**Hand-over after the visit to a garden-centre chain**

The chain wants own-label bypass pruning shears: a one-handed cutter whose sharp blade slices past a curved hook. Its customers are home gardeners and seasonal orchard helpers. They complain that cheap shears crush stems and that dear ones don't fit small hands.

What we agreed:

- 200,000 a year, at no more than €5.50 each ex works.
- They take live stems up to 20 mm thick and cut them cleanly with one hand.
- Closed, they go into the chain's existing belt pouch, which is 220 mm long, 85 mm wide and 35 mm thick inside.
- They weigh at most 270 g.
- Fully open, they measure no more than 120 mm over both grips at mid-length.
- They open by themselves. Closing them empty takes no more than 20 N at mid-grip.
- A squeeze of 350 N at mid-grip leaves no lasting bend.
- Squeezed hard shut, they leave at least 12 mm between the grips for fingers.
- They lock shut in the pouch. The thumb of the holding hand, gloved, works the lock with 15 N or less, and the lock doesn't shift by itself during work.
- They are used outdoors from -20 to 60 °C and often put away wet with sap. The cutting edge must not rust.
- The stores' service counters must be able to take up play in the joint with ordinary metric tools.
- The grips are soft, in the chain's colours: black with a yellow band.

The buyer has no preference on materials or on how we make them. She will judge samples on 20 mm green wood, with small and large hands.

# The design

## What one hand does to the tool

The hand acts at mid-grip, about 95 mm from the pivot. I size for 400 N, a margin on the brief's 350 N.

- **Thin stem, 25 mm out:** 400 × 95 / 25 ≈ 1.5 kN at the edge. The pivot carries that plus the hand, about 1.9 kN.
- **Handles prised apart:** not in the brief, but users will do it. I take 400 N here too.

## Reaching round a 20 mm stem

The jaws reach 60 mm from the pivot and open 35°. A 20 mm stem then rests about 47 mm out, with the edges an estimated 18° apart, so it should not be pushed out. The grips span about 103 mm at mid-length. Opening to 50° would make that about 125 mm and miss the limit.

The price is leverage. With the handles open, the line of squeeze passes 84 mm from the pivot, so the ratio on a 20 mm stem is only 84 / 47 ≈ 1.8.

The blade's bevel is 23° and lies on the side away from the hook, so the wood presses the two together. The hook's face also rises 0.08 mm toward the blade at the tip, which keeps the edges rubbing. The convex edge crosses the hook at one point at a time and slices as it presses.

## Choices that mass, price and pouch decide

| Choice | Taken | Rejected | Why it loses |
|---|---|---|---|
| Handles | Aluminium castings on steel tangs | Zinc castings; steel handles | The castings hold some 25 cm³. Zinc adds about 100 g and steel about 130 g; both break 270 g |
| Hook | Chromed carbon steel | The blade's stainless steel | Dearer, and the hook has no thin edge to protect |
| Return | Coil between the handle heads | Torsion spring on the pivot | It takes the face that a thumb lock needs |
| Lock | Slide beside the pivot | Strap round the handle ends | It takes a second hand |
| Pivot | Bolt keyed to the hook | Plain round bolt | The blade can drag it round and work the nut loose |

## Holding hard steel in soft aluminium

The screws should clamp, not carry the squeeze. The hook's tang sits on a cast dowel, 8.5 mm across, and against a pad. The pad takes 400 × 56 / 15 ≈ 1.5 kN. The head's sloping flank leaves it about 5 × 3 mm, so that is 100 MPa, against a yield of about 160 MPa.

The blade's tang is wedged between two pads and held by two rivets. If the rivets act only as a hinge, the outer pad takes about 1.9 kN on 8 × 3 mm, or 80 MPa.

The shanks are grooved from both sides down to a 3.5 mm web. This keeps the casting thin and puts metal at the edges, where the squeeze bends it.

## A joint that keeps its setting

The blade turns on a 10.95 mm journal in an 11 mm bore. The journal ends 0.3 mm short of the hook, so the nut sets the side play and its nylon ring holds the setting. The bolt's 8.4 mm square stops it turning in the hook. A counter needs only a 13 mm spanner.

## Opening, stopping and fingers

The brief's 20 N allows about 45 N at the spring, which sits 41.5 mm from the pivot. A coil of 1.2 mm wire with 7.5 active turns gives about 1 N/mm. Squeezed from 49 to 16.8 mm it pushes with 32 N, felt as 32 × 41.5 / 95 ≈ 14 N at the grip. Open, it still pushes with 8 N. Beaded spigots grip its end turns.

Two pegs inside the coil are the closing stop. They stand 1.3 mm apart when locked and meet about 1.7° further on, with some 14 mm left between the grips.

Opening ends when a shoulder on the blade's heel meets the foot of the lock pin. Prising with 400 N puts 400 × 95 / 19.5 ≈ 1.9 kN there, so both faces are hardened and the shoulder rises from a 3 mm radius.

## A lock the thumb can find

The pin's foot slides 7 mm behind the hook into a notch in the blade's heel. The notch wall runs parallel to the slide, so the spring cannot push the pin out. The spring does load the wall with 32 × 41.5 / 12.6 ≈ 105 N; the user squeezes first to relieve it, and the 1.7° of overtravel allows that.

A sprung acetal cone sits in a slotted plate under the nut. To move, it must climb 0.55 mm over a narrow waist, so the button stays at either end. Button and nut end at nearly the same height, which keeps the tool 28 mm thick.

## Pieces and processes at 200,000 a year

| Piece | Material | Process, and what it asks |
|---|---|---|
| Blade | Stainless 420, 3 mm, about 54 HRC, titanium nitride | Blanked, hardened, ground; one thickness and stock along the edge. The outside coater must stay below the tempering temperature |
| Hook | C45, 4 mm, chromed | Blanked, square hole shaved, edge milled, hardened, ground; slot wider than the plate is thick |
| Handles | Aluminium A380 | Die-cast, drilled, hook handle tapped; one parting through the pegs, 3° draft in the pockets |
| Liners, grips | TPE, yellow and black | Moulded over the shank in two layers, 0.8 and 0.7 mm; the liner keys through a hole in the web |
| Rivets | C10C, zinc coated | Headed, then upset in place |
| Pivot bolt | 23MnB4, zinc plated | Headed, thread rolled, hardened, journal ground; steps fall toward the tip |
| Slotted plate | Spring steel, 0.8 mm, nickel plated | Stamped; round corners |
| Lock pin | 16MnCr5, case-hardened, zinc coated | Headed, neck shaved, stem knurled |
| Lock button | C10C, zinc coated | Cold formed; no undercuts |
| Drag washer | Acetal | Moulded |
| Springs | Spring steel, zinc coated; small one stainless 304 | Coiled |

Bought: one M8 flange nut with a nylon ring (DIN 6926) and two M6 × 12 button head screws (ISO 7380).

## Order of assembly

1. Mould liner and grip onto both handles.
2. Lay the plate on the hook and pass the lock pin through from the rear. Add washer and small spring, and press the button on over a 0.3 mm shim. This comes before step 3, because the handle closes off the pin's foot.
3. Set the hook on its handle and draw up the screws with thread lock.
4. Push the blade's tang between its pads, then rivet.
5. Join the halves with the greased bolt and set the nut.
6. Squeeze the spring in between the open handles and twist it onto its spigots.

## Check against the brief

| Target | Verdict |
|---|---|
| 20 mm stem | Fits: met, centred 47 mm out in jaws that reach 60 mm. Clean one-handed cut: to be tested, as the ratio is 1.8 |
| Pouch 220 × 85 × 35 mm | Met: 200 × 73 × 28 mm |
| 270 g | Met: 240 g |
| 120 mm span at mid-grip | Met: about 103 mm; the handle ends stand about 128 mm apart |
| Opens by itself; 20 N to close | To be tested: the spring still pushes with 8 N when open, and closing takes 14 N; joint friction counts against both |
| 350 N, no lasting bend | To be tested: shanks estimated at 60 MPa under 400 N, but the rim of the upper rivet hole may yield locally. Its bearing stress must be worked out first, and the rivet made thicker if it yields |
| 12 mm for fingers | Met: about 14 mm |
| Thumb lock, 15 N, no shifting | Locks shut: met, with 5.9 mm of the pin's foot in the notch. Force and hold to be tested: estimated 6 to 10 N once the handles are squeezed |
| Weather, no rust at the edge | To be tested: the blade is stainless; the opening spring, rivets, lock pin and button, if only blackened, would need oil, which shears put away wet seldom get. So the spring and button have black zinc flake, and the rivets and pin are tumbled in zinc, cold. Neither coat embrittles the spring or the case-hardened pin, and the sizes of pin and button hold over the coat, which keeps their fits; it adds some cost. How long the zinc lasts where parts rub is not known |
| Metric tools | Met: 13 mm spanner |
| Black with a yellow band | Met: the liner shows as a 3 mm collar |
| Soft grips, -20 to 60 °C | Not shown: the TPE is 1.5 mm thick, but its grade is still to be chosen, and must stay soft at -20 °C |
| Small and large hands | To be tested: what a small hand can squeeze across the 103 mm span, times 1.8, must cut 20 mm green wood |
| €5.50 | Not costed: quotes for tools and pieces at 200,000 a year are needed before release. Blanked jaws, the carbon steel hook, cast handles and standard fasteners serve it; the blade's outside coating, the zinc coats and the lock pin's steel work against it |

Weak spots that stay open: the lower rivet hole leaves only 2 mm of blade beside it; prising the locked handles apart with 400 N puts 400 × 95 / 12.6 ≈ 3 kN on the lock pin, which may yield it; prising also takes the load off the hook's pad, so the dowel and screws must hold the tang; a two-handed squeeze is not proved. The stresses beside that hole, in the dowel and screws when prised, and under two hands must be worked out; where they are too high, the blade's tang must be widened or the hook's seat given a second pad.

In C10C, the pin's core would start to yield at an estimated 450 N with the handles open, and locked at about 450 × 12.6 / 19.5 ≈ 290 N, 110 N short of the 400 N. A bent lock can let the blade spring open. So the pin is made of case-hardened 16MnCr5, which has a stronger core but is dearer and harder to head. The core has to be 400 / 290 ≈ 1.4 times as strong as C10C's, and the pin must still hold 400 N locked in a test before release.

design.py (build123d, millimetres) builds the pieces and their assembly, and ends with product, the parts list, where each made piece names the folder of its shop programs.

FILE: design.py
"""Bypass pruning shears, closed and locked.

The flat pieces and the handles are drawn about the pivot: x to the right, y toward the tips,
z toward the nut, with the faces that shear at z = 0. Outlines are corners (x, y, radius).
"""
from functools import cache
from math import cos, radians, sin, tan

from build123d import *


# Pivot
OPEN, OVERTRAVEL = 35, 1.5  # degrees from locked: open, and squeezed on so that the lock always enters
BORE, JOURNAL_PLAY, SIDE_PLAY = 11, 0.05, 0.01  # greased; the nut is drawn up until the edges rub
SQUARE, SQUARE_R, SQUARE_PLAY, SQUARE_TOP = 8.4, 1.5, 0.15, 2.4  # keys the bolt to the hook
BOLT_HEAD_D, BOLT_HEAD_H, JOURNAL_TOP, SQUARE_LEAD = 17, 3, -0.3, 0.6
THREAD, PITCH, BOLT_TIP, THREAD_BLANK, CUP_D, CUP_H = 8, 1.25, 14.5, 7.2, 5, 0.6  # M8, with a cupped tip
NUT_AF, NUT_FLANGE, NUT_HEX, NUT_H = 13, 17.9, 6.2, 9.4  # DIN 6926 M8
RING_D, RING_Z, RING_H, LIP_D = 11.2, 7, 2, 10.4  # the nylon ring under the nut's rolled lip

# Lock
LOCK_WAY, LOCKED, TRAVEL, SLOT_W = -52, 17.5, 7, 5.1
SHOE_L, SHOE_W, SHOE_H, SHOE_R = 15, 6.6, 2.8, 0.6  # the pin's foot, behind the hook
KEY_RUN, KEY_PLAY, KEY_H = 3.2, 0.15, 3.8  # the pin's oblong neck, which keeps the shoe in line with the slot
BUTTON_STEPS, BUTTON_GAP = [(14.2, 3.6), (13, 6.2), (10, 7.6), (7, 8.5)], 0.3  # diameter and height; the gap to the plate
BUTTON_BORE, BORE_TOP, PRESS = 3.5, 7.4, 0.05
RECESS_D, MOUTH_D = 6.6, 8.2  # the button's hollow centres the drag spring, and its mouth clears the washer's gate
WASHER_D, WASHER_BORE, WASHER_T, NOSE_D, NOSE_ANGLE = 6.6, 3.8, 0.7, 4.7, 40  # its conical nose clicks into the plate
DRAG_D, DRAG_WIRE, DRAG_COILS, DRAG_L, DRAG_FREE = 6, 0.55, 2, 3.8, 6  # presses the washer into the plate with 5.5 N
CHANNEL_PLAY, CHANNEL_FLOOR = 0.4, -3.5  # the shoe's room in the hook handle
NOTCH_FLOOR, NOTCH_PLAY, TOOTH, SHOULDER = 9.5, 0.9, 15.9, 21.7  # the blade's heel, along the slot
SHOULDER_ROOT, ROOT_R = 14, 3  # the shoulder rises from a wide radius, as it takes the blow when the tool flies open


def lock(along, across=0, turn=0):
    """A point measured along the lock's slot and across it, turned about the pivot."""
    a = radians(LOCK_WAY + turn)
    return along * cos(a) - across * sin(a), along * sin(a) + across * cos(a)


def both_sides(corners):
    return [(x, -y, r) for x, y, r in corners] + corners[::-1]


# Slotted plate, with x along the lock's slot
PLATE_T, PLATE_R, TAIL_R, PLATE_END, PLATE_HOLE = 0.8, 10.5, 6.75, 32.7, 8.4
PLATE = both_sides([(-PLATE_R, PLATE_R, PLATE_R - 0.05), (4.8, PLATE_R, PLATE_R - 0.3),
                    (8.1, TAIL_R, 0.6), (PLATE_END, TAIL_R, TAIL_R - 0.05)])
TRACK, WAIST, RAMP = 3, 2.05, 35  # half widths of the window; the waist is the detent between locked and free
RAMP_FOOT = TRACK * tan(radians(RAMP / 2))
RAMP_TOP = RAMP_FOOT + (TRACK - WAIST) / tan(radians(RAMP))
WINDOW = both_sides([(9, 3.8, 0.6), (13, 3.8, 2), (15, TRACK, 2), (LOCKED + RAMP_FOOT, TRACK, 1), (LOCKED + RAMP_TOP, WAIST, 0.6),
                     (LOCKED + TRAVEL - RAMP_TOP, WAIST, 0.6), (LOCKED + TRAVEL - RAMP_FOOT, TRACK, 1), (29.8, TRACK, 2.9)])

# Hook
HOOK_T, RELIEF_DEPTH, TAPER_FROM, HOOK_TIP, TIP_T = 4, 0.6, 41.5, 61, 2.6
SET, SET_FROM = 0.08, 15  # the jaw's face rises toward the blade, so that the edges press on each other
HOOK_TANG = [(1, -20, 108), (15.5, -28.5, 9), (10.5, -42.5, 7), (18, -51, 7), (27, -43.5, 21)]
HOOK_EDGE = [(6.5, 12.5, 19), (-12, 15, 20), (-20.5, 32, 20), (-16.5, 49, 54), (-10.5, 60.5, 1)]  # the counter edge, from throat to tip
HOOK = [(-16.5, 59, 9), (-25.5, 44, 54), (-29.5, 15, 50), (-16.5, -6, 36), *HOOK_TANG, (32.5, -32.5, 14), (24, -7.5, 95), *HOOK_EDGE]
RELIEF = [(-21.5, -5, 0), (-15.5, 13, 32), (-24, 34, 28), (-17.5, 53, 0)]  # the step along the hook's back
SCREWS, SCREW_HOLE = [(23.7, -31.1), (17.9, -40.7)], 6.4
DOWEL_D, DOWEL_PLAY, DOWEL_H = 8.5, 0.1, 3  # cast round the lower screw, it stands in the tang
HOOK_PAD = 9.5, -25, 7  # x, y and length of the wall that the tang is turned against before the screws are drawn
SCREW_D, SCREW_L, SCREW_HEAD_D, SCREW_HEAD_H, SCREW_KEY = 6, 12, 10.5, 3.3, 4  # ISO 7380 M6

# Blade: the blank, with stock along its edge, and the edge, which runs out below the throat
BLADE_T, BEVEL = 3, 23  # the bevel is at the rear
EDGE = [(-11.5, 62.7, 0), (-19, 48.5, 54), (-23, 30, 30), (-14.2, 2, 5), (-26, 1, 0)]  # crosses the hook at one point from throat to tip
BLADE_TANG = [(-33.5, -13.5, 2), (-21.5, -45.3, 2), (-16, -45.7, 2), (-15.5, -34, 4)]
BLADE_PADS = [(-23.5, -40, 8), (-15.8, -40.5, 6)]  # x, y and length of the walls that the tang is wedged between while it is riveted
WALL = SHOE_W / 2
HEEL = [(*lock(TOOTH + 1.5, -WALL - NOTCH_PLAY), 1), (*lock(NOTCH_FLOOR, -WALL - NOTCH_PLAY), 1.5), (*lock(NOTCH_FLOOR, WALL), 1),
        (*lock(TOOTH, WALL), 0.6), (*lock(SHOULDER_ROOT, WALL, OPEN), ROOT_R),
        (*lock(SHOULDER, WALL, OPEN), 0.8)]  # the lock's notch, and the shoulder that stops the opening on the shoe
BLADE = [(-14.3, 58.8, 0.5), (-19.5, 48.5, 54), (-23.6, 30, 30), (-14.3, 0.7, 8), (-17.5, -6, 3), *BLADE_TANG, (-11.7, -31, 3),
         (-11.7, -26, 3), (-6, -19.5, 15), *HEEL, (12.7, 7.3, 40), (-4.5, 34, 65), (-7.9, 49.5, 33), (-10.9, 56.4, 8)]
RIVETS, RIVET_D, RIVET_HOLE = [(-22.1, -18.5), (-15.8, -27.7)], 4, 4.2
RIVET_HEAD_D, RIVET_HEAD_H = 5.7, 1.2
RIVET_TAIL_D, RIVET_TAIL_H = 6, 1.6  # the upset head

# Handles: each head swells from its rim at the parting to a flat face on either side
MID, HALF, DRAFT, SEAT_PLAY, PAD_H = -4, 7.5, 3, 0.3, 3
FLANK = [(0, 0), (0.37, 0.11), (0.72, 0.36)]  # share of the height, and of the way in
CHAMFER = [FLANK[-1], (0.88, 0.65), (1, 1)]
FLUTE = [FLANK[-1], (0.82, 0.7), (1, 1)]  # hollow, along the blade handle's face
BLADE_RIM = [(-28.3, -47.6, 2), (-11.9, -51.1, 2), (-10.7, -20, 5), (-30, -8.7, 9), (-38, -13.5, 6), (-38, -22, 8), (-31.7, -35, 35)]
BLADE_FACE = [(-22.5, -48.3, 1), (-14.5, -50, 1), (-12.3, -21.1, 3), (-27.5, -11.8, 4), (-31.5, -14.5, 2), (-31.5, -17.5, 3), (-24, -29, 25)]
HOOK_RIM = [(6.3, -51.8, 2), (23.5, -54.5, 1.5), (25.5, -51, 4), (35.3, -45.8, 2.5),
            (35.3, -38.5, 8), (26, -21, 6), (11.5, -16.3, 3), (7, -18.8, 1)]
HOOK_FACE = [(9.3, -51.7, 1), (21.2, -53.6, 1), (23.3, -50, 4), (33.2, -44.7, 1.5),
             (32.7, -38.5, 6), (24.7, -22.5, 5), (12, -17.2, 2), (9.8, -18.4, 0.8)]
HOOK_SEAT = [(-2, -18.3, 0), *HOOK_TANG[1:], (30.5, -36.5, 1), (40, -33, 0), (40, -10, 0), (-2, -10, 0)]
BLADE_SEAT = [(-39, -17.5, 0), (-32.3, -17.5, 1), *BLADE_TANG[1:], (-6, -26.5, 0), (-6, -5, 0), (-39, -5, 0)]
HOLLOW = [(9.6, -48.8, 2.5), (21.5, -50, 3), (31.5, -43.3, 2.5), (31, -38.5, 5), (23.5, -24.5, 4), (11, -22.5, 2.5)]
HOLLOW_FLOOR, BOSS_D, BOSS_END = -5.5, 12, -9.5
WEB, WEB_HOLE = 3.5, 2  # between the grooves that core a shank; the liner passes through it at the top
BLADE_GROOVE = [(-22.4, -48.4, 2), (-21.5, -75, 90), (-24.9, -99, 90), (-29.4, -119, 1.2),
                (-26.8, -119.6, 1.2), (-22.3, -99.4, 90), (-18.7, -75, 90), (-17.8, -49.3, 2)]
HOOK_GROOVE = [(12.3, -52.3, 2), (11.1, -75, 90), (10.5, -103, 90), (7.5, -128, 1.2),
               (10.4, -128.4, 1.2), (13.3, -103, 90), (13.9, -75, 90), (16.9, -53, 2)]

# Grips: the collar's slant, then rows (x, y, width, thickness, fullness) from the collar to the tip
GRIP_T, LINER_T, COLLAR_H, COLLAR_STEP, TIP_L, SECTIONS = 0.7, 0.8, 3.2, 0.3, 10, 44
CENTRE_D, CENTRE_L, SHANK_SHORT = 2.5, 3, 3.5  # the hole in the shank's end by which the moulds centre it
GRIPS = {
    "blade": (12, [(-20.2, -50.8, 19, 18, 0.85), (-19.8, -63, 16.3, 17, 0.8), (-20.2, -75, 14.1, 16.4, 0.78), (-21.6, -87, 13, 15.8, 0.75),
                   (-23.7, -99, 12.4, 15.2, 0.7), (-26.4, -111, 12, 14.8, 0.7), (-28.8, -121, 11.8, 14.4, 0.7), (-30, -130, 11, 13.5, 0.7)]),
    "hook": (9, [(14.7, -54.6, 19.8, 18, 0.93), (13.1, -65, 15, 17, 0.85), (12.5, -76, 13.4, 16.4, 0.78), (12.2, -88, 12.8, 15.8, 0.75),
                 (12, -100, 13, 15.2, 0.7), (11.2, -111, 13.5, 15, 0.7), (9.8, -122, 13.5, 14.6, 0.7), (8.3, -131.5, 12.6, 14.2, 0.7),
                 (7.4, -140.2, 12, 14, 0.7)]),
}

# Spring
SPRING_Y, SPRING_FROM, SPRING_TO, SPRING_D, WIRE = -41.5, -11, 5.8, 15.2, 1.2
SPRING_COILS, SPRING_FREE = 7.5, 49  # active turns
SPRING_SEAT_D, SPIGOT_L, SPRING_GRIP = 14.6, 1.6, 0.5  # an end turn is twisted over a bead that much wider than its bore
PEG_D, PEG_TIP_D, PEG_FLAT_D, PEG_L = 8.2, 7.6, 5.8, 7.75  # the pegs meet inside the spring as the closing stop

PLATE_TOP = HOOK_T + PLATE_T
STEM_D = BUTTON_BORE + PRESS
NOSE_H, CLICK = ((d - NOSE_D) / 2 * tan(radians(NOSE_ANGLE)) for d in (WASHER_D, 2 * TRACK))
WASHER_Z = PLATE_TOP - CLICK
DRAG_Z = WASHER_Z + NOSE_H + WASHER_T
BUTTON_Z = PLATE_TOP + BUTTON_GAP
RECESS_H = DRAG_Z + DRAG_L - BUTTON_Z
PIN_TOP = BUTTON_Z + BORE_TOP - 0.2
BOLT_SEAT = -BLADE_T - SIDE_PLAY
FRONT, REAR = MID + HALF, MID - HALF
SPRING_L = SPRING_TO - SPRING_FROM
ON_BASE = (Align.CENTER, Align.CENTER, Align.MIN)


def rounded(corners, close=True):
    """The line through corners, each rounded to its radius."""
    with BuildLine() as line:
        FilletPolyline([(x, y) for x, y, _ in corners], radius=[c[2] for c in (corners if close else corners[1:-1])], close=close)
    return line.wire()


def outline(corners):
    face = Face(rounded(corners))
    return face if face.normal_at().Z > 0 else -face


def turned(corners):
    """A solid about Z from the corners (r, z, radius) of its half section."""
    return Solid.revolve(Plane.XZ * outline(corners), 360, Axis.Z)


def pocket(face, floor, mouth, play=0, corner=0):
    """The room of a cast pocket, which widens by the draft from its floor to its mouth."""
    with BuildPart() as room:
        with BuildSketch(Plane.XY.offset(floor)):
            add(face)
            if play:
                offset(amount=play, kind=Kind.INTERSECTION)
        extrude(amount=mouth - floor)
        way = 1 if mouth > floor else -1
        draft(room.faces().filter_by(Plane.XY, reverse=True), Plane((0, 0, floor), z_dir=(0, 0, way)), -DRAFT)
        if corner:
            fillet(room.faces().sort_by(Axis.Z)[0 if way > 0 else -1].edges(), corner)
    return room.solid()


def pad(tang, x, y, length, way):
    """A stretch of a seat's wall that has no play, and passes the squeeze to the tang's edge."""
    with BuildPart() as wall:
        with BuildSketch(Plane.XY.offset(-way)):
            with Locations((x, y)):
                Circle(length / 2)
            add(outline(tang), mode=Mode.SUBTRACT)
        extrude(amount=way * (PAD_H + 1))
    return wall.part


def head(rim, face, shoulder):
    """A handle's head: a flank and a broad shoulder, lofted from the rim to the face and mirrored about the parting."""
    def level(height, share):
        return Pos(0, 0, MID + HALF * height) * rounded([[a + (b - a) * share for a, b in zip(p, q)] for p, q in zip(rim, face)])

    flank, top = (Solid.make_loft([level(*step) for step in steps]) for steps in (FLANK, shoulder))
    front = flank + top
    return front + front.mirror(Plane.XY.offset(MID))


def section(x, y, slant, width, thickness, full):
    """A grip's rounded section, with draft to both sides of the parting."""
    a, h = width / 2, thickness / 2
    quarter = [(a, 0), (a - full * h * tan(radians(DRAFT)), full * h), (full * a, h), (0, h)]
    wire = Wire([Edge.make_bezier(*[(u * p, 0, v * q) for p, q in quarter[::u * v]]) for u, v in ((1, 1), (-1, 1), (-1, -1), (1, -1))])
    return Pos(x, y, MID) * Rot(0, 0, -slant) * wire


@cache
def sleeve(side, layers):
    """The solid of a grip, less so many layers: 0 its outside, 1 the liner's, 2 the shank."""
    slant, rows = GRIPS[side]
    middle = Edge.make_spline([(x, y, full) for x, y, _, _, full in rows])
    sizes = Edge.make_spline([(width / 10, y, thickness / 10) for _, y, width, thickness, _ in rows])
    inset, short, point = ((0, 0, 0.7), (GRIP_T, 1, 0.7), (GRIP_T + LINER_T, SHANK_SHORT, 0.45))[layers]
    sections = []
    start, end = -(0, 1, COLLAR_H - 0.4)[layers], middle.length - short  # an inner layer runs on into what lies above it
    for k in range(SECTIONS + 1):
        down = start + (end - start) * k / SECTIONS
        t = max(down, 0) / middle.length
        (x, y, full), size = middle @ t, sizes @ t * 10
        taper = 1 - point * max(0, 1 - (end - down) / (TIP_L - short)) ** 2
        lean = slant * min(1, 3 * (1 - k / SECTIONS))  # fades out toward the tip
        sections.append(section(x, y - min(down, 0), lean, (size.X - 2 * inset) * taper, (size.Z - 2 * inset) * taper, full))
    return Solid.make_loft(sections)


def shank_end(side):
    """The middle of a shank's end, with z pointing out through the grip's tip."""
    end, tip = (sleeve(side, layers).faces().sort_by(Axis.Y)[0].center() for layers in (2, 0))
    return Plane(((end.X + tip.X) / 2, end.Y, MID), z_dir=(0, -1, 0))


def centre(side):
    return Solid.make_cylinder(CENTRE_D / 2, CENTRE_L + TIP_L, shank_end(side).offset(-CENTRE_L))


def collar(side):
    """The band of the liner that stands out above the grip, carries on its flare, and is rounded at the top."""
    slant, (first, second, *_) = GRIPS[side]
    sections = []
    for share, inset in ((0, COLLAR_STEP), (0.4, COLLAR_STEP), (0.75, COLLAR_STEP + 0.1), (1, COLLAR_STEP + 0.5)):
        x, y, width, thickness, _ = (a + (a - b) * share * COLLAR_H / (first[1] - second[1]) for a, b in zip(first, second))
        sections.append(section(x, y, slant, width - 2 * inset, thickness - 2 * inset, first[-1]))
    return Solid.make_loft(sections)


def peg(seat_x, way):
    """The spring's seat, the beaded spigot that its end turn grips, and the peg that stops the closing."""
    seat, bore = SPRING_SEAT_D / 2, SPRING_D / 2 - WIRE
    shape = turned([(0, -3.5, 0), (seat - 1.5, -3.5, 0), (seat, -2, 2), (seat, -0.1, 0), (bore + 0.1, 0, 0), (bore + SPRING_GRIP / 2, SPIGOT_L, 0.4),
                    (PEG_D / 2, SPIGOT_L + 0.4, 1), (PEG_TIP_D / 2, PEG_L - 0.1, 0.8), (PEG_FLAT_D / 2, PEG_L, 0), (0, PEG_L, 0)])
    return Pos(seat_x, SPRING_Y, MID) * Rot(0, 90 * way, 0) * shape


def grooves(side, corners):
    x, y, *_ = GRIPS[side][1][0]
    rooms = [pocket(outline(corners), MID + way * WEB / 2, MID + way * (HALF + 1), corner=0.8) for way in (1, -1)]
    return [*rooms, Solid.make_cylinder(WEB_HOLE / 2, 2 * WEB, Plane((x, y - 0.3, MID - WEB)))]


def make_blade():
    """Flat toward the hook, with one bevel at the rear."""
    path, slope = rounded(EDGE, close=False), tan(radians(BEVEL))
    with BuildPart() as blade:
        with BuildSketch():
            add(outline(BLADE))
            Circle(BORE / 2, mode=Mode.SUBTRACT)
            with Locations(*RIVETS):
                Circle(RIVET_HOLE / 2, mode=Mode.SUBTRACT)
        extrude(amount=-BLADE_T)
        with BuildSketch(Plane(path @ 0, x_dir=Vector(0, 0, 1).cross(path % 0), z_dir=path % 0)):
            Polygon((-1, slope), (-1, -BLADE_T - 0.1), ((BLADE_T + 0.1) / slope, -BLADE_T - 0.1))
        sweep(path=path, mode=Mode.SUBTRACT)
    return blade.part


def make_hook():
    """The counter jaw, with the bolt's square hole and the lock's slot."""
    with BuildPart() as hook:
        with BuildSketch():
            add(outline(HOOK))
            RectangleRounded(SQUARE + SQUARE_PLAY, SQUARE + SQUARE_PLAY, SQUARE_R, mode=Mode.SUBTRACT)
            with Locations(lock(LOCKED + TRAVEL / 2)):
                SlotCenterToCenter(TRAVEL + KEY_RUN, SLOT_W, LOCK_WAY, mode=Mode.SUBTRACT)
            for at, hole in zip(SCREWS, (SCREW_HOLE, DOWEL_D + DOWEL_PLAY)):
                with Locations(at):
                    Circle(hole / 2, mode=Mode.SUBTRACT)
        extrude(amount=HOOK_T + 1, both=True)
        with BuildSketch(Plane.YZ):  # the ground faces: the set toward the blade, and the thinner tip
            Polygon((-HOOK_TIP, 0), (SET_FROM, 0), (HOOK_TIP, -SET), (HOOK_TIP, TIP_T), (TAPER_FROM, HOOK_T), (-HOOK_TIP, HOOK_T))
        extrude(amount=HOOK_TIP, both=True, mode=Mode.INTERSECT)
        with BuildSketch(Plane.XY.offset(HOOK_T)):  # relief
            add(outline([*RELIEF, (-35, RELIEF[-1][1], 0), (-35, RELIEF[0][1], 0)]))
        extrude(amount=-RELIEF_DEPTH, mode=Mode.SUBTRACT)
    return hook.part


def blade_seat():
    """The pocket for the tang at the rear of the blade handle"""
    return pocket(outline(BLADE_SEAT), 0, REAR - 1, SEAT_PLAY, corner=0.5) - [pad(BLADE, *wall, way=-1) for wall in BLADE_PADS]


@cache
def blade_head():
    return head(BLADE_RIM, BLADE_FACE, FLUTE) + peg(SPRING_FROM, 1)


@cache
def blade_casting():
    with BuildPart() as casting:
        add(blade_head())
        add(sleeve("blade", 2))
        add([blade_seat(), *grooves("blade", BLADE_GROOVE)], mode=Mode.SUBTRACT)
    return casting.part


def make_blade_handle():
    with BuildPart() as handle:
        add(blade_casting())
        with Locations(*RIVETS):
            Cylinder(RIVET_HOLE / 2, 2 * HALF, mode=Mode.SUBTRACT)
        add(centre("blade"), mode=Mode.SUBTRACT)
    return handle.part


@cache
def hook_head():
    return head(HOOK_RIM, HOOK_FACE, CHAMFER) + peg(SPRING_TO, -1)


@cache
def hook_casting():
    with BuildSketch() as channel:  # for the lock pin's shoe
        with Locations(lock(LOCKED + TRAVEL / 2)):
            RectangleRounded(TRAVEL + SHOE_L + 2 * CHANNEL_PLAY, SHOE_W + 2 * CHANNEL_PLAY, 1, LOCK_WAY)
    with BuildSketch() as boss:
        SlotCenterPoint((Vector(SCREWS[0]) + Vector(SCREWS[1])) / 2, SCREWS[0], BOSS_D)
    with BuildPart() as casting:
        add(hook_head())
        add(sleeve("hook", 2))
        add(pocket(outline(HOLLOW), HOLLOW_FLOOR, REAR - 1, corner=1) - pocket(boss.face(), BOSS_END, MID, corner=0.8), mode=Mode.SUBTRACT)
        add(pocket(outline(HOOK_SEAT), 0, FRONT + 1, SEAT_PLAY, corner=0.4) - pad(HOOK, *HOOK_PAD, way=1), mode=Mode.SUBTRACT)
        add([pocket(channel.face(), CHANNEL_FLOOR, 1, corner=0.5), *grooves("hook", HOOK_GROOVE)], mode=Mode.SUBTRACT)
        with Locations(SCREWS[1]):
            Cylinder(DOWEL_D / 2, DOWEL_H, align=ON_BASE)
    return casting.part


def make_hook_handle():
    with BuildPart() as handle:
        add(hook_casting())
        with Locations(*SCREWS):
            Cylinder(SCREW_D / 2, -2 * REAR, mode=Mode.SUBTRACT)
        add(centre("hook"), mode=Mode.SUBTRACT)
    return handle.part


def liner(side, casting):
    with BuildPart() as layer:
        add(sleeve(side, 1))
        add(collar(side))
        add([casting, centre(side)], mode=Mode.SUBTRACT)
    return layer.part


def grip(side):
    with BuildPart() as layer:
        add(sleeve(side, 0))
        add([sleeve(side, 1), centre(side)], mode=Mode.SUBTRACT)
    return layer.part


def make_blade_liner():
    return liner("blade", blade_casting())

def make_hook_liner():
    return liner("hook", hook_casting())


def make_blade_grip():
    return grip("blade")


def make_hook_grip():
    return grip("hook")


def make_slotted_plate():
    with BuildPart() as plate:
        with BuildSketch():
            add(outline(PLATE))
            Circle(PLATE_HOLE / 2, mode=Mode.SUBTRACT)
            add(outline(WINDOW), mode=Mode.SUBTRACT)
        extrude(amount=PLATE_T)
    return plate.part

def bolt_head():
    return [(0, BOLT_SEAT - BOLT_HEAD_H, 0), (BOLT_HEAD_D / 2, BOLT_SEAT - BOLT_HEAD_H, 2), (BOLT_HEAD_D / 2, BOLT_SEAT, 0.3)]


def square_profile():
    """The circle round the corners of the bolt's square, which ends in a cone that leads them into the hook."""
    corner = (SQUARE - 2 * SQUARE_R) / 2**0.5 + SQUARE_R + 0.05
    return [(corner, JOURNAL_TOP, 0), (corner, SQUARE_TOP - SQUARE_LEAD, 0), (SQUARE / 2 - 0.1, SQUARE_TOP, 0)]


def bolt_tip():
    return [(THREAD / 2 - 0.8, BOLT_TIP, 0), (CUP_D / 2, BOLT_TIP, 0), (0, BOLT_TIP - CUP_H, 0)]


def make_pivot_bolt():
    """The journal is shorter than the blade is thick, so that the nut sets the side play."""
    journal, blank, tip, run_out = (BORE - JOURNAL_PLAY) / 2, THREAD_BLANK / 2, THREAD / 2, SQUARE_TOP + PITCH
    with BuildPart() as bolt:
        with BuildSketch(Plane.XY.offset(JOURNAL_TOP)):
            RectangleRounded(SQUARE, SQUARE, SQUARE_R)
        extrude(amount=SQUARE_TOP - JOURNAL_TOP)
        add(turned([(0, JOURNAL_TOP, 0), *square_profile(), (0, SQUARE_TOP, 0)]), mode=Mode.INTERSECT)
        add(turned([*bolt_head(), (journal, BOLT_SEAT, 0), (journal, JOURNAL_TOP, 0.2), (blank, JOURNAL_TOP, 0), (blank, run_out, 0),
                    (tip, run_out + 0.4, 0), (tip, BOLT_TIP - 0.8, 0), *bolt_tip()]))
    return bolt.part


def make_pivot_nut():
    flange, flat = NUT_FLANGE / 2, NUT_AF / 2
    with BuildPart() as nut:
        with BuildSketch():
            RegularPolygon(flat, 6, major_radius=False)
        extrude(amount=NUT_HEX)
        add(turned([(0, 0, 0), (flange, 0, 0), (flange, NUT_HEX - 1.5, 0), (flat - 0.1, NUT_HEX, 0), (0, NUT_HEX, 0)]), mode=Mode.INTERSECT)
        add(turned([(0, 0, 0), (flange, 0, 0), (flange, 1.2, 0.3), (flat - 0.1, 2.1, 0), (flat - 0.1, NUT_H, 0.9), (0, NUT_H, 0)]))
        with Locations((0, 0, NUT_H)):
            CounterBoreHole(THREAD / 2, LIP_D / 2, NUT_H - RING_Z)
        with Locations((0, 0, RING_Z)):
            Cylinder(RING_D / 2, RING_H, align=ON_BASE, mode=Mode.SUBTRACT)
    return nut.part


def make_nut_ring():
    with BuildPart() as ring:
        Cylinder(RING_D / 2, RING_H, align=ON_BASE)
        Hole(THREAD / 2)
    return ring.part


def button_profile():
    """The button's half section, from the floor of its bore round the outside to its top."""
    bore, recess = BUTTON_BORE / 2, RECESS_D / 2
    corners, below = [(0, BORE_TOP, 0), (bore, BORE_TOP, 0), (bore, RECESS_H, 0.3), (recess, RECESS_H, 0.2), (MOUTH_D / 2, 0, 0.2)], 0
    for d, h in BUTTON_STEPS:
        corners += [(d / 2, below, 0.3 if below == 0 else 0), (d / 2, h, 0.5)]
        below = h
    return [*corners, (0, below, 0)]


def make_lock_button():
    with BuildPart() as button:
        add(turned(button_profile()))
    return button.part


def stem_profile():
    return [(STEM_D / 2, KEY_H, 0), (STEM_D / 2, PIN_TOP, 0.3), (0, PIN_TOP, 0)]


def make_lock_pin():
    """Its shoe slides along x into the blade's notch; its knurled stem is pressed into the button."""
    with BuildPart() as pin:
        with BuildSketch():
            RectangleRounded(SHOE_L, SHOE_W, SHOE_R)
        extrude(amount=-SHOE_H)
        with BuildSketch():
            SlotCenterToCenter(KEY_RUN, SLOT_W - KEY_PLAY)
        extrude(amount=KEY_H)
        add(turned([(0, KEY_H, 0), *stem_profile()]))
    return pin.part


def make_drag_washer():
    """The detent: its nose sits in the plate's window, and climbs over the waist."""
    bore, rim, top = WASHER_BORE / 2, WASHER_D / 2, NOSE_H + WASHER_T
    with BuildPart() as washer:
        add(turned([(bore, 0, 0), (NOSE_D / 2, 0, 0), (rim, NOSE_H, 0), (rim, top, 0), (bore, top, 0)]))
    return washer.part


def make_drag_spring():
    with BuildPart() as spring:
        Cylinder(DRAG_D / 2, DRAG_L, align=ON_BASE)
        Hole(DRAG_D / 2 - DRAG_WIRE)
    return spring.part


def rivet_profile(shank):
    """The rivet's made head, down to a shank of that diameter."""
    return [(shank / 2, FRONT, 0), (RIVET_HEAD_D / 2, FRONT, 0), (RIVET_HEAD_D / 2, FRONT + RIVET_HEAD_H, 0.5), (0, FRONT + RIVET_HEAD_H, 0)]


def make_rivet():
    """As set: the shank has swollen to fill its holes."""
    tail, end = RIVET_TAIL_D / 2, -BLADE_T - RIVET_TAIL_H
    with BuildPart() as rivet:
        add(turned([(0, end, 0), (tail, end, 0.6), (tail, -BLADE_T, 0), (RIVET_HOLE / 2, -BLADE_T, 0), *rivet_profile(RIVET_HOLE)]))
    return rivet.part


def make_hook_screw():
    shank, rim, crown = SCREW_D / 2, (SCREW_HEAD_D / 2, 0.5), (0.6 * SCREW_KEY, SCREW_HEAD_H)
    with BuildPart() as screw:
        with BuildSketch(Plane.XZ):
            with BuildLine():
                Polyline(crown, (0, SCREW_HEAD_H), (0, -SCREW_L), (shank - 0.6, -SCREW_L), (shank, 0.6 - SCREW_L), (shank, 0), (rim[0], 0), rim)
                RadiusArc(crown, rim, 5.6)
            make_face()
        revolve()
        with BuildSketch(Plane.XY.offset(SCREW_HEAD_H)):
            RegularPolygon(SCREW_KEY / 2, 6, major_radius=False, rotation=30)
        extrude(amount=-2.1, mode=Mode.SUBTRACT)
    return screw.part


def make_spring():
    """As it sits, with its end turns spread by the spigots."""
    bore, rim = SPRING_D / 2 - WIRE, SPRING_D / 2
    end = [(bore + SPRING_GRIP / 2, 0), (bore + SPRING_GRIP / 2, SPIGOT_L), (bore, SPIGOT_L + 0.5)]
    with BuildPart() as spring:
        add(turned([(rim, 0, 0), *[(r, z, 0) for r, z in end], *[(r, SPRING_L - z, 0) for r, z in end[::-1]], (rim, SPRING_L, 0)]))
    return spring.part


if __name__ == "__main__":
    hook_grip, rivet, screw = make_hook_grip(), make_rivet(), make_hook_screw()
    tool = Pos(0, 0, -hook_grip.bounding_box().min.Y) * Rot(90, 0, 0)
    on_pin = tool * Pos(*lock(LOCKED)) * Rot(0, 0, LOCK_WAY)
    assembly = Compound(children=[
        tool * make_hook(),  # Hook-1
        tool * make_hook_handle(),  # Hook handle-1
        tool * make_hook_liner(),  # Hook liner-1
        tool * hook_grip,  # Hook grip-1
        *[tool * Pos(x, y, HOOK_T) * screw for x, y in SCREWS],  # Hook screw, thread lock
        tool * make_blade(),  # Blade-1
        tool * make_blade_handle(),  # Blade handle-1
        tool * make_blade_liner(),  # Blade liner-1
        tool * make_blade_grip(),  # Blade grip-1
        *[tool * Pos(x, y) * rivet for x, y in RIVETS],  # Rivet
        tool * make_pivot_bolt(),  # Pivot bolt-1
        tool * Pos(0, 0, HOOK_T) * Rot(0, 0, LOCK_WAY) * make_slotted_plate(),  # Slotted plate-1
        tool * Pos(0, 0, PLATE_TOP) * Rot(0, 0, 45) * make_pivot_nut(),  # Pivot nut-1
        tool * Pos(0, 0, PLATE_TOP + RING_Z) * make_nut_ring(),  # Nut ring-1
        on_pin * make_lock_pin(),  # Lock pin-1
        on_pin * Pos(0, 0, WASHER_Z) * make_drag_washer(),  # Drag washer-1
        on_pin * Pos(0, 0, DRAG_Z) * make_drag_spring(),  # Drag spring-1
        on_pin * Pos(0, 0, BUTTON_Z) * make_lock_button(),  # Lock button-1
        tool * Pos(SPRING_FROM, SPRING_Y, MID) * Rot(0, 90, 0) * make_spring(),  # Spring-1
    ])

    def at(x, y, z=0):
        return list((tool * Pos(x, y, z)).position)

    def coated(side):
        return [{"put": [f"{side} handle-1"]},
                *[{"put": [f"{side} {layer}-1"], "in_place": "poured"} for layer in ("liner", "grip")]]  # moulded on in place

    front, rear = [0, -1, 0], [0, 1, 0]
    slot_way = [lock(1)[0], 0, lock(1)[1]]
    nut = "DIN 6926 M8 flange nut with nylon insert"
    product = {
        "name": "Bypass pruning shears",
        "yearly": 200000,
        "pieces": {
            "Blade": {"folder": "blade", "material": "stainless steel 420", "finish": "#d8b040 titanium nitride"},  # put on by a PVD coater
            "Hook": {"folder": "hook", "material": "steel C45", "finish": "chrome"},
            "Blade handle": {"folder": "blade_handle", "material": "aluminium A380", "finish": "aluminium"},
            "Hook handle": {"folder": "hook_handle", "material": "aluminium A380", "finish": "aluminium"},
            "Blade liner": {"folder": "blade_liner", "material": "TPE", "finish": "#f7d000 plastic"},
            "Hook liner": {"folder": "hook_liner", "material": "TPE", "finish": "#f7d000 plastic"},
            "Blade grip": {"folder": "blade_grip", "material": "TPE", "finish": "black rubber"},
            "Hook grip": {"folder": "hook_grip", "material": "TPE", "finish": "black rubber"},
            "Rivet": {"folder": "rivet", "material": "cold-heading steel C10C", "finish": "zinc steel", "set": True},
            "Pivot bolt": {"folder": "pivot_bolt", "material": "bolt steel 23MnB4", "finish": "zinc steel",
                           "threads": [{"male": True, "d": THREAD, "pitch": PITCH, "from": [0, 0, BOLT_TIP], "to": [0, 0, SQUARE_TOP + PITCH]}]},
            "Slotted plate": {"folder": "slotted_plate", "material": "spring steel", "finish": "nickel"},
            "Lock pin": {"folder": "lock_pin", "material": "case-hardening steel 16MnCr5", "finish": "zinc steel"},
            "Lock button": {"folder": "lock_button", "material": "cold-heading steel C10C", "finish": "black zinc flake"},
            "Drag washer": {"folder": "drag_washer", "material": "acetal (POM)", "finish": "black plastic"},
            "Drag spring": {"folder": "drag_spring", "material": "stainless steel 304", "finish": "stainless"},
            "Spring": {"folder": "spring", "material": "spring steel", "finish": "black zinc flake"},
            "Hook screw, thread lock": {"bought": f"ISO7380 M{SCREW_D}x{SCREW_L}", "finish": "black zinc flake"},
            "Pivot nut": {"bought": nut, "material": "steel", "finish": "zinc steel", "grams": 7,
                          "threads": [{"male": False, "d": THREAD, "pitch": PITCH, "from": [0, 0, 0], "to": [0, 0, RING_Z]}]},
            "Nut ring": {"bought": nut, "material": "PA6", "finish": "#24508c plastic", "grams": 0.1},
        },
        "bodies": {
            "hook side": ["Hook-1"],
            "blade side": ["Blade-1", "Blade handle-1", "Blade liner-1", "Blade grip-1", "Rivet-1", "Rivet-2"],
            "lock": ["Lock pin-1", "Lock button-1", "Drag spring-1"],
            "detent": ["Drag washer-1"],
        },
        "joins": [
            *[[f"{side} liner-1", f"{side} handle-1", "overmould"] for side in ("Blade", "Hook")],
            *[[f"{side} grip-1", f"{side} liner-1", "overmould"] for side in ("Blade", "Hook")],
            ["Rivet-1", "Blade-1", "stake"], ["Rivet-2", "Blade-1", "stake"], ["Lock pin-1", "Lock button-1", "press"],
        ],
        "joints": [
            {"name": "open", "type": "hinge", "on": "hook side", "moves": "blade side", "at": at(0, 0), "axis": rear,
             "range": [-OVERTRAVEL, OPEN], "after": {"unlock": TRAVEL}},  # locked, it can still be squeezed shut
            {"name": "unlock", "type": "slide", "on": "hook side", "moves": "lock", "at": at(*lock(LOCKED)), "axis": slot_way,
             "range": [0, TRAVEL], "holds_by": ["Drag washer-1", "Slotted plate-1"]},
            {"name": "click", "type": "slide", "on": "lock", "moves": "detent", "at": at(*lock(LOCKED), WASHER_Z), "axis": front,
             "range": [0, CLICK]},
        ],
        "followers": [{"joint": "click", "between": ["Drag washer-1", "Slotted plate-1"], "toward": -1}],
        "stops": [
            {"joint": "open", "at": -OVERTRAVEL, "between": ["Blade handle-1", "Hook handle-1"]},
            {"joint": "open", "at": OPEN, "between": ["Blade-1", "Lock pin-1"]},
            {"joint": "unlock", "at": 0, "between": ["Lock pin-1", "Hook-1"]},
            {"joint": "unlock", "at": TRAVEL, "between": ["Lock pin-1", "Hook-1"]},
        ],
        "springs": [
            {"copy": "Spring-1", "from": ["blade side", at(SPRING_FROM, SPRING_Y, MID)],
             "to": ["hook side", at(SPRING_TO, SPRING_Y, MID)]},  # it bows between its seats as they open
            {"copy": "Drag spring-1", "from": ["detent", at(*lock(LOCKED), DRAG_Z)], "to": ["lock", at(*lock(LOCKED), DRAG_Z + DRAG_L)]},
        ],
        "order": [
            {"put": ["Hook-1"]},
            {"put": ["Slotted plate-1"], "from": front, "travel": 10},
            {"put": ["Lock pin-1"], "from": rear, "travel": 25},
            {"put": ["Drag washer-1"], "from": front, "travel": 20},
            {"put": ["Drag spring-1"], "from": front, "travel": 20},
            {"put": ["Lock button-1"], "from": front, "travel": 20},  # pressed down on a shim as thick as BUTTON_GAP
            {"group": "hook handle", "steps": coated("Hook")},
            {"put": ["@hook handle"], "from": rear, "travel": 20},
            {"put": ["Hook screw, thread lock-1", "Hook screw, thread lock-2"], "from": front, "travel": 25},
            {"group": "blade half", "steps": [
                *coated("Blade"),
                {"put": ["Blade-1"], "path": [[0, 0, 1], [0, 20, 0]]},  # laid in from the rear, and pushed down between its pads
                {"put": ["Rivet-1", "Rivet-2"], "from": front, "travel": 20}]},
            {"put": ["@blade half"], "from": rear, "travel": 30},
            {"put": ["Pivot bolt-1"], "from": rear, "travel": 35},
            {"put": ["Pivot nut-1", "Nut ring-1"], "from": front, "travel": 20},
            {"put": ["Spring-1"], "from": front, "travel": 30},  # with the handles open, squeezed in and twisted onto its spigots
        ],
        "show": [
            {"move": {"open": -OVERTRAVEL}, "seconds": 0.3}, {"move": {"unlock": TRAVEL}, "seconds": 0.7},
            {"move": {"open": OPEN}, "seconds": 0.9}, {"move": {"open": -OVERTRAVEL}, "seconds": 1.1},
            {"move": {"open": OPEN}, "seconds": 0.9}, {"move": {"open": -OVERTRAVEL}, "seconds": 1.1},
            {"move": {"unlock": 0}, "seconds": 0.7}, {"move": {"open": 0}, "seconds": 0.3},
        ],
        "stands": False,
        "spec": {"size": [73, None, 200], "grams": 240, "use": "held, outdoor", "celsius": [-20, 60],
                 "loads": [{"joint": "open", "newtons": 400}]},
    }
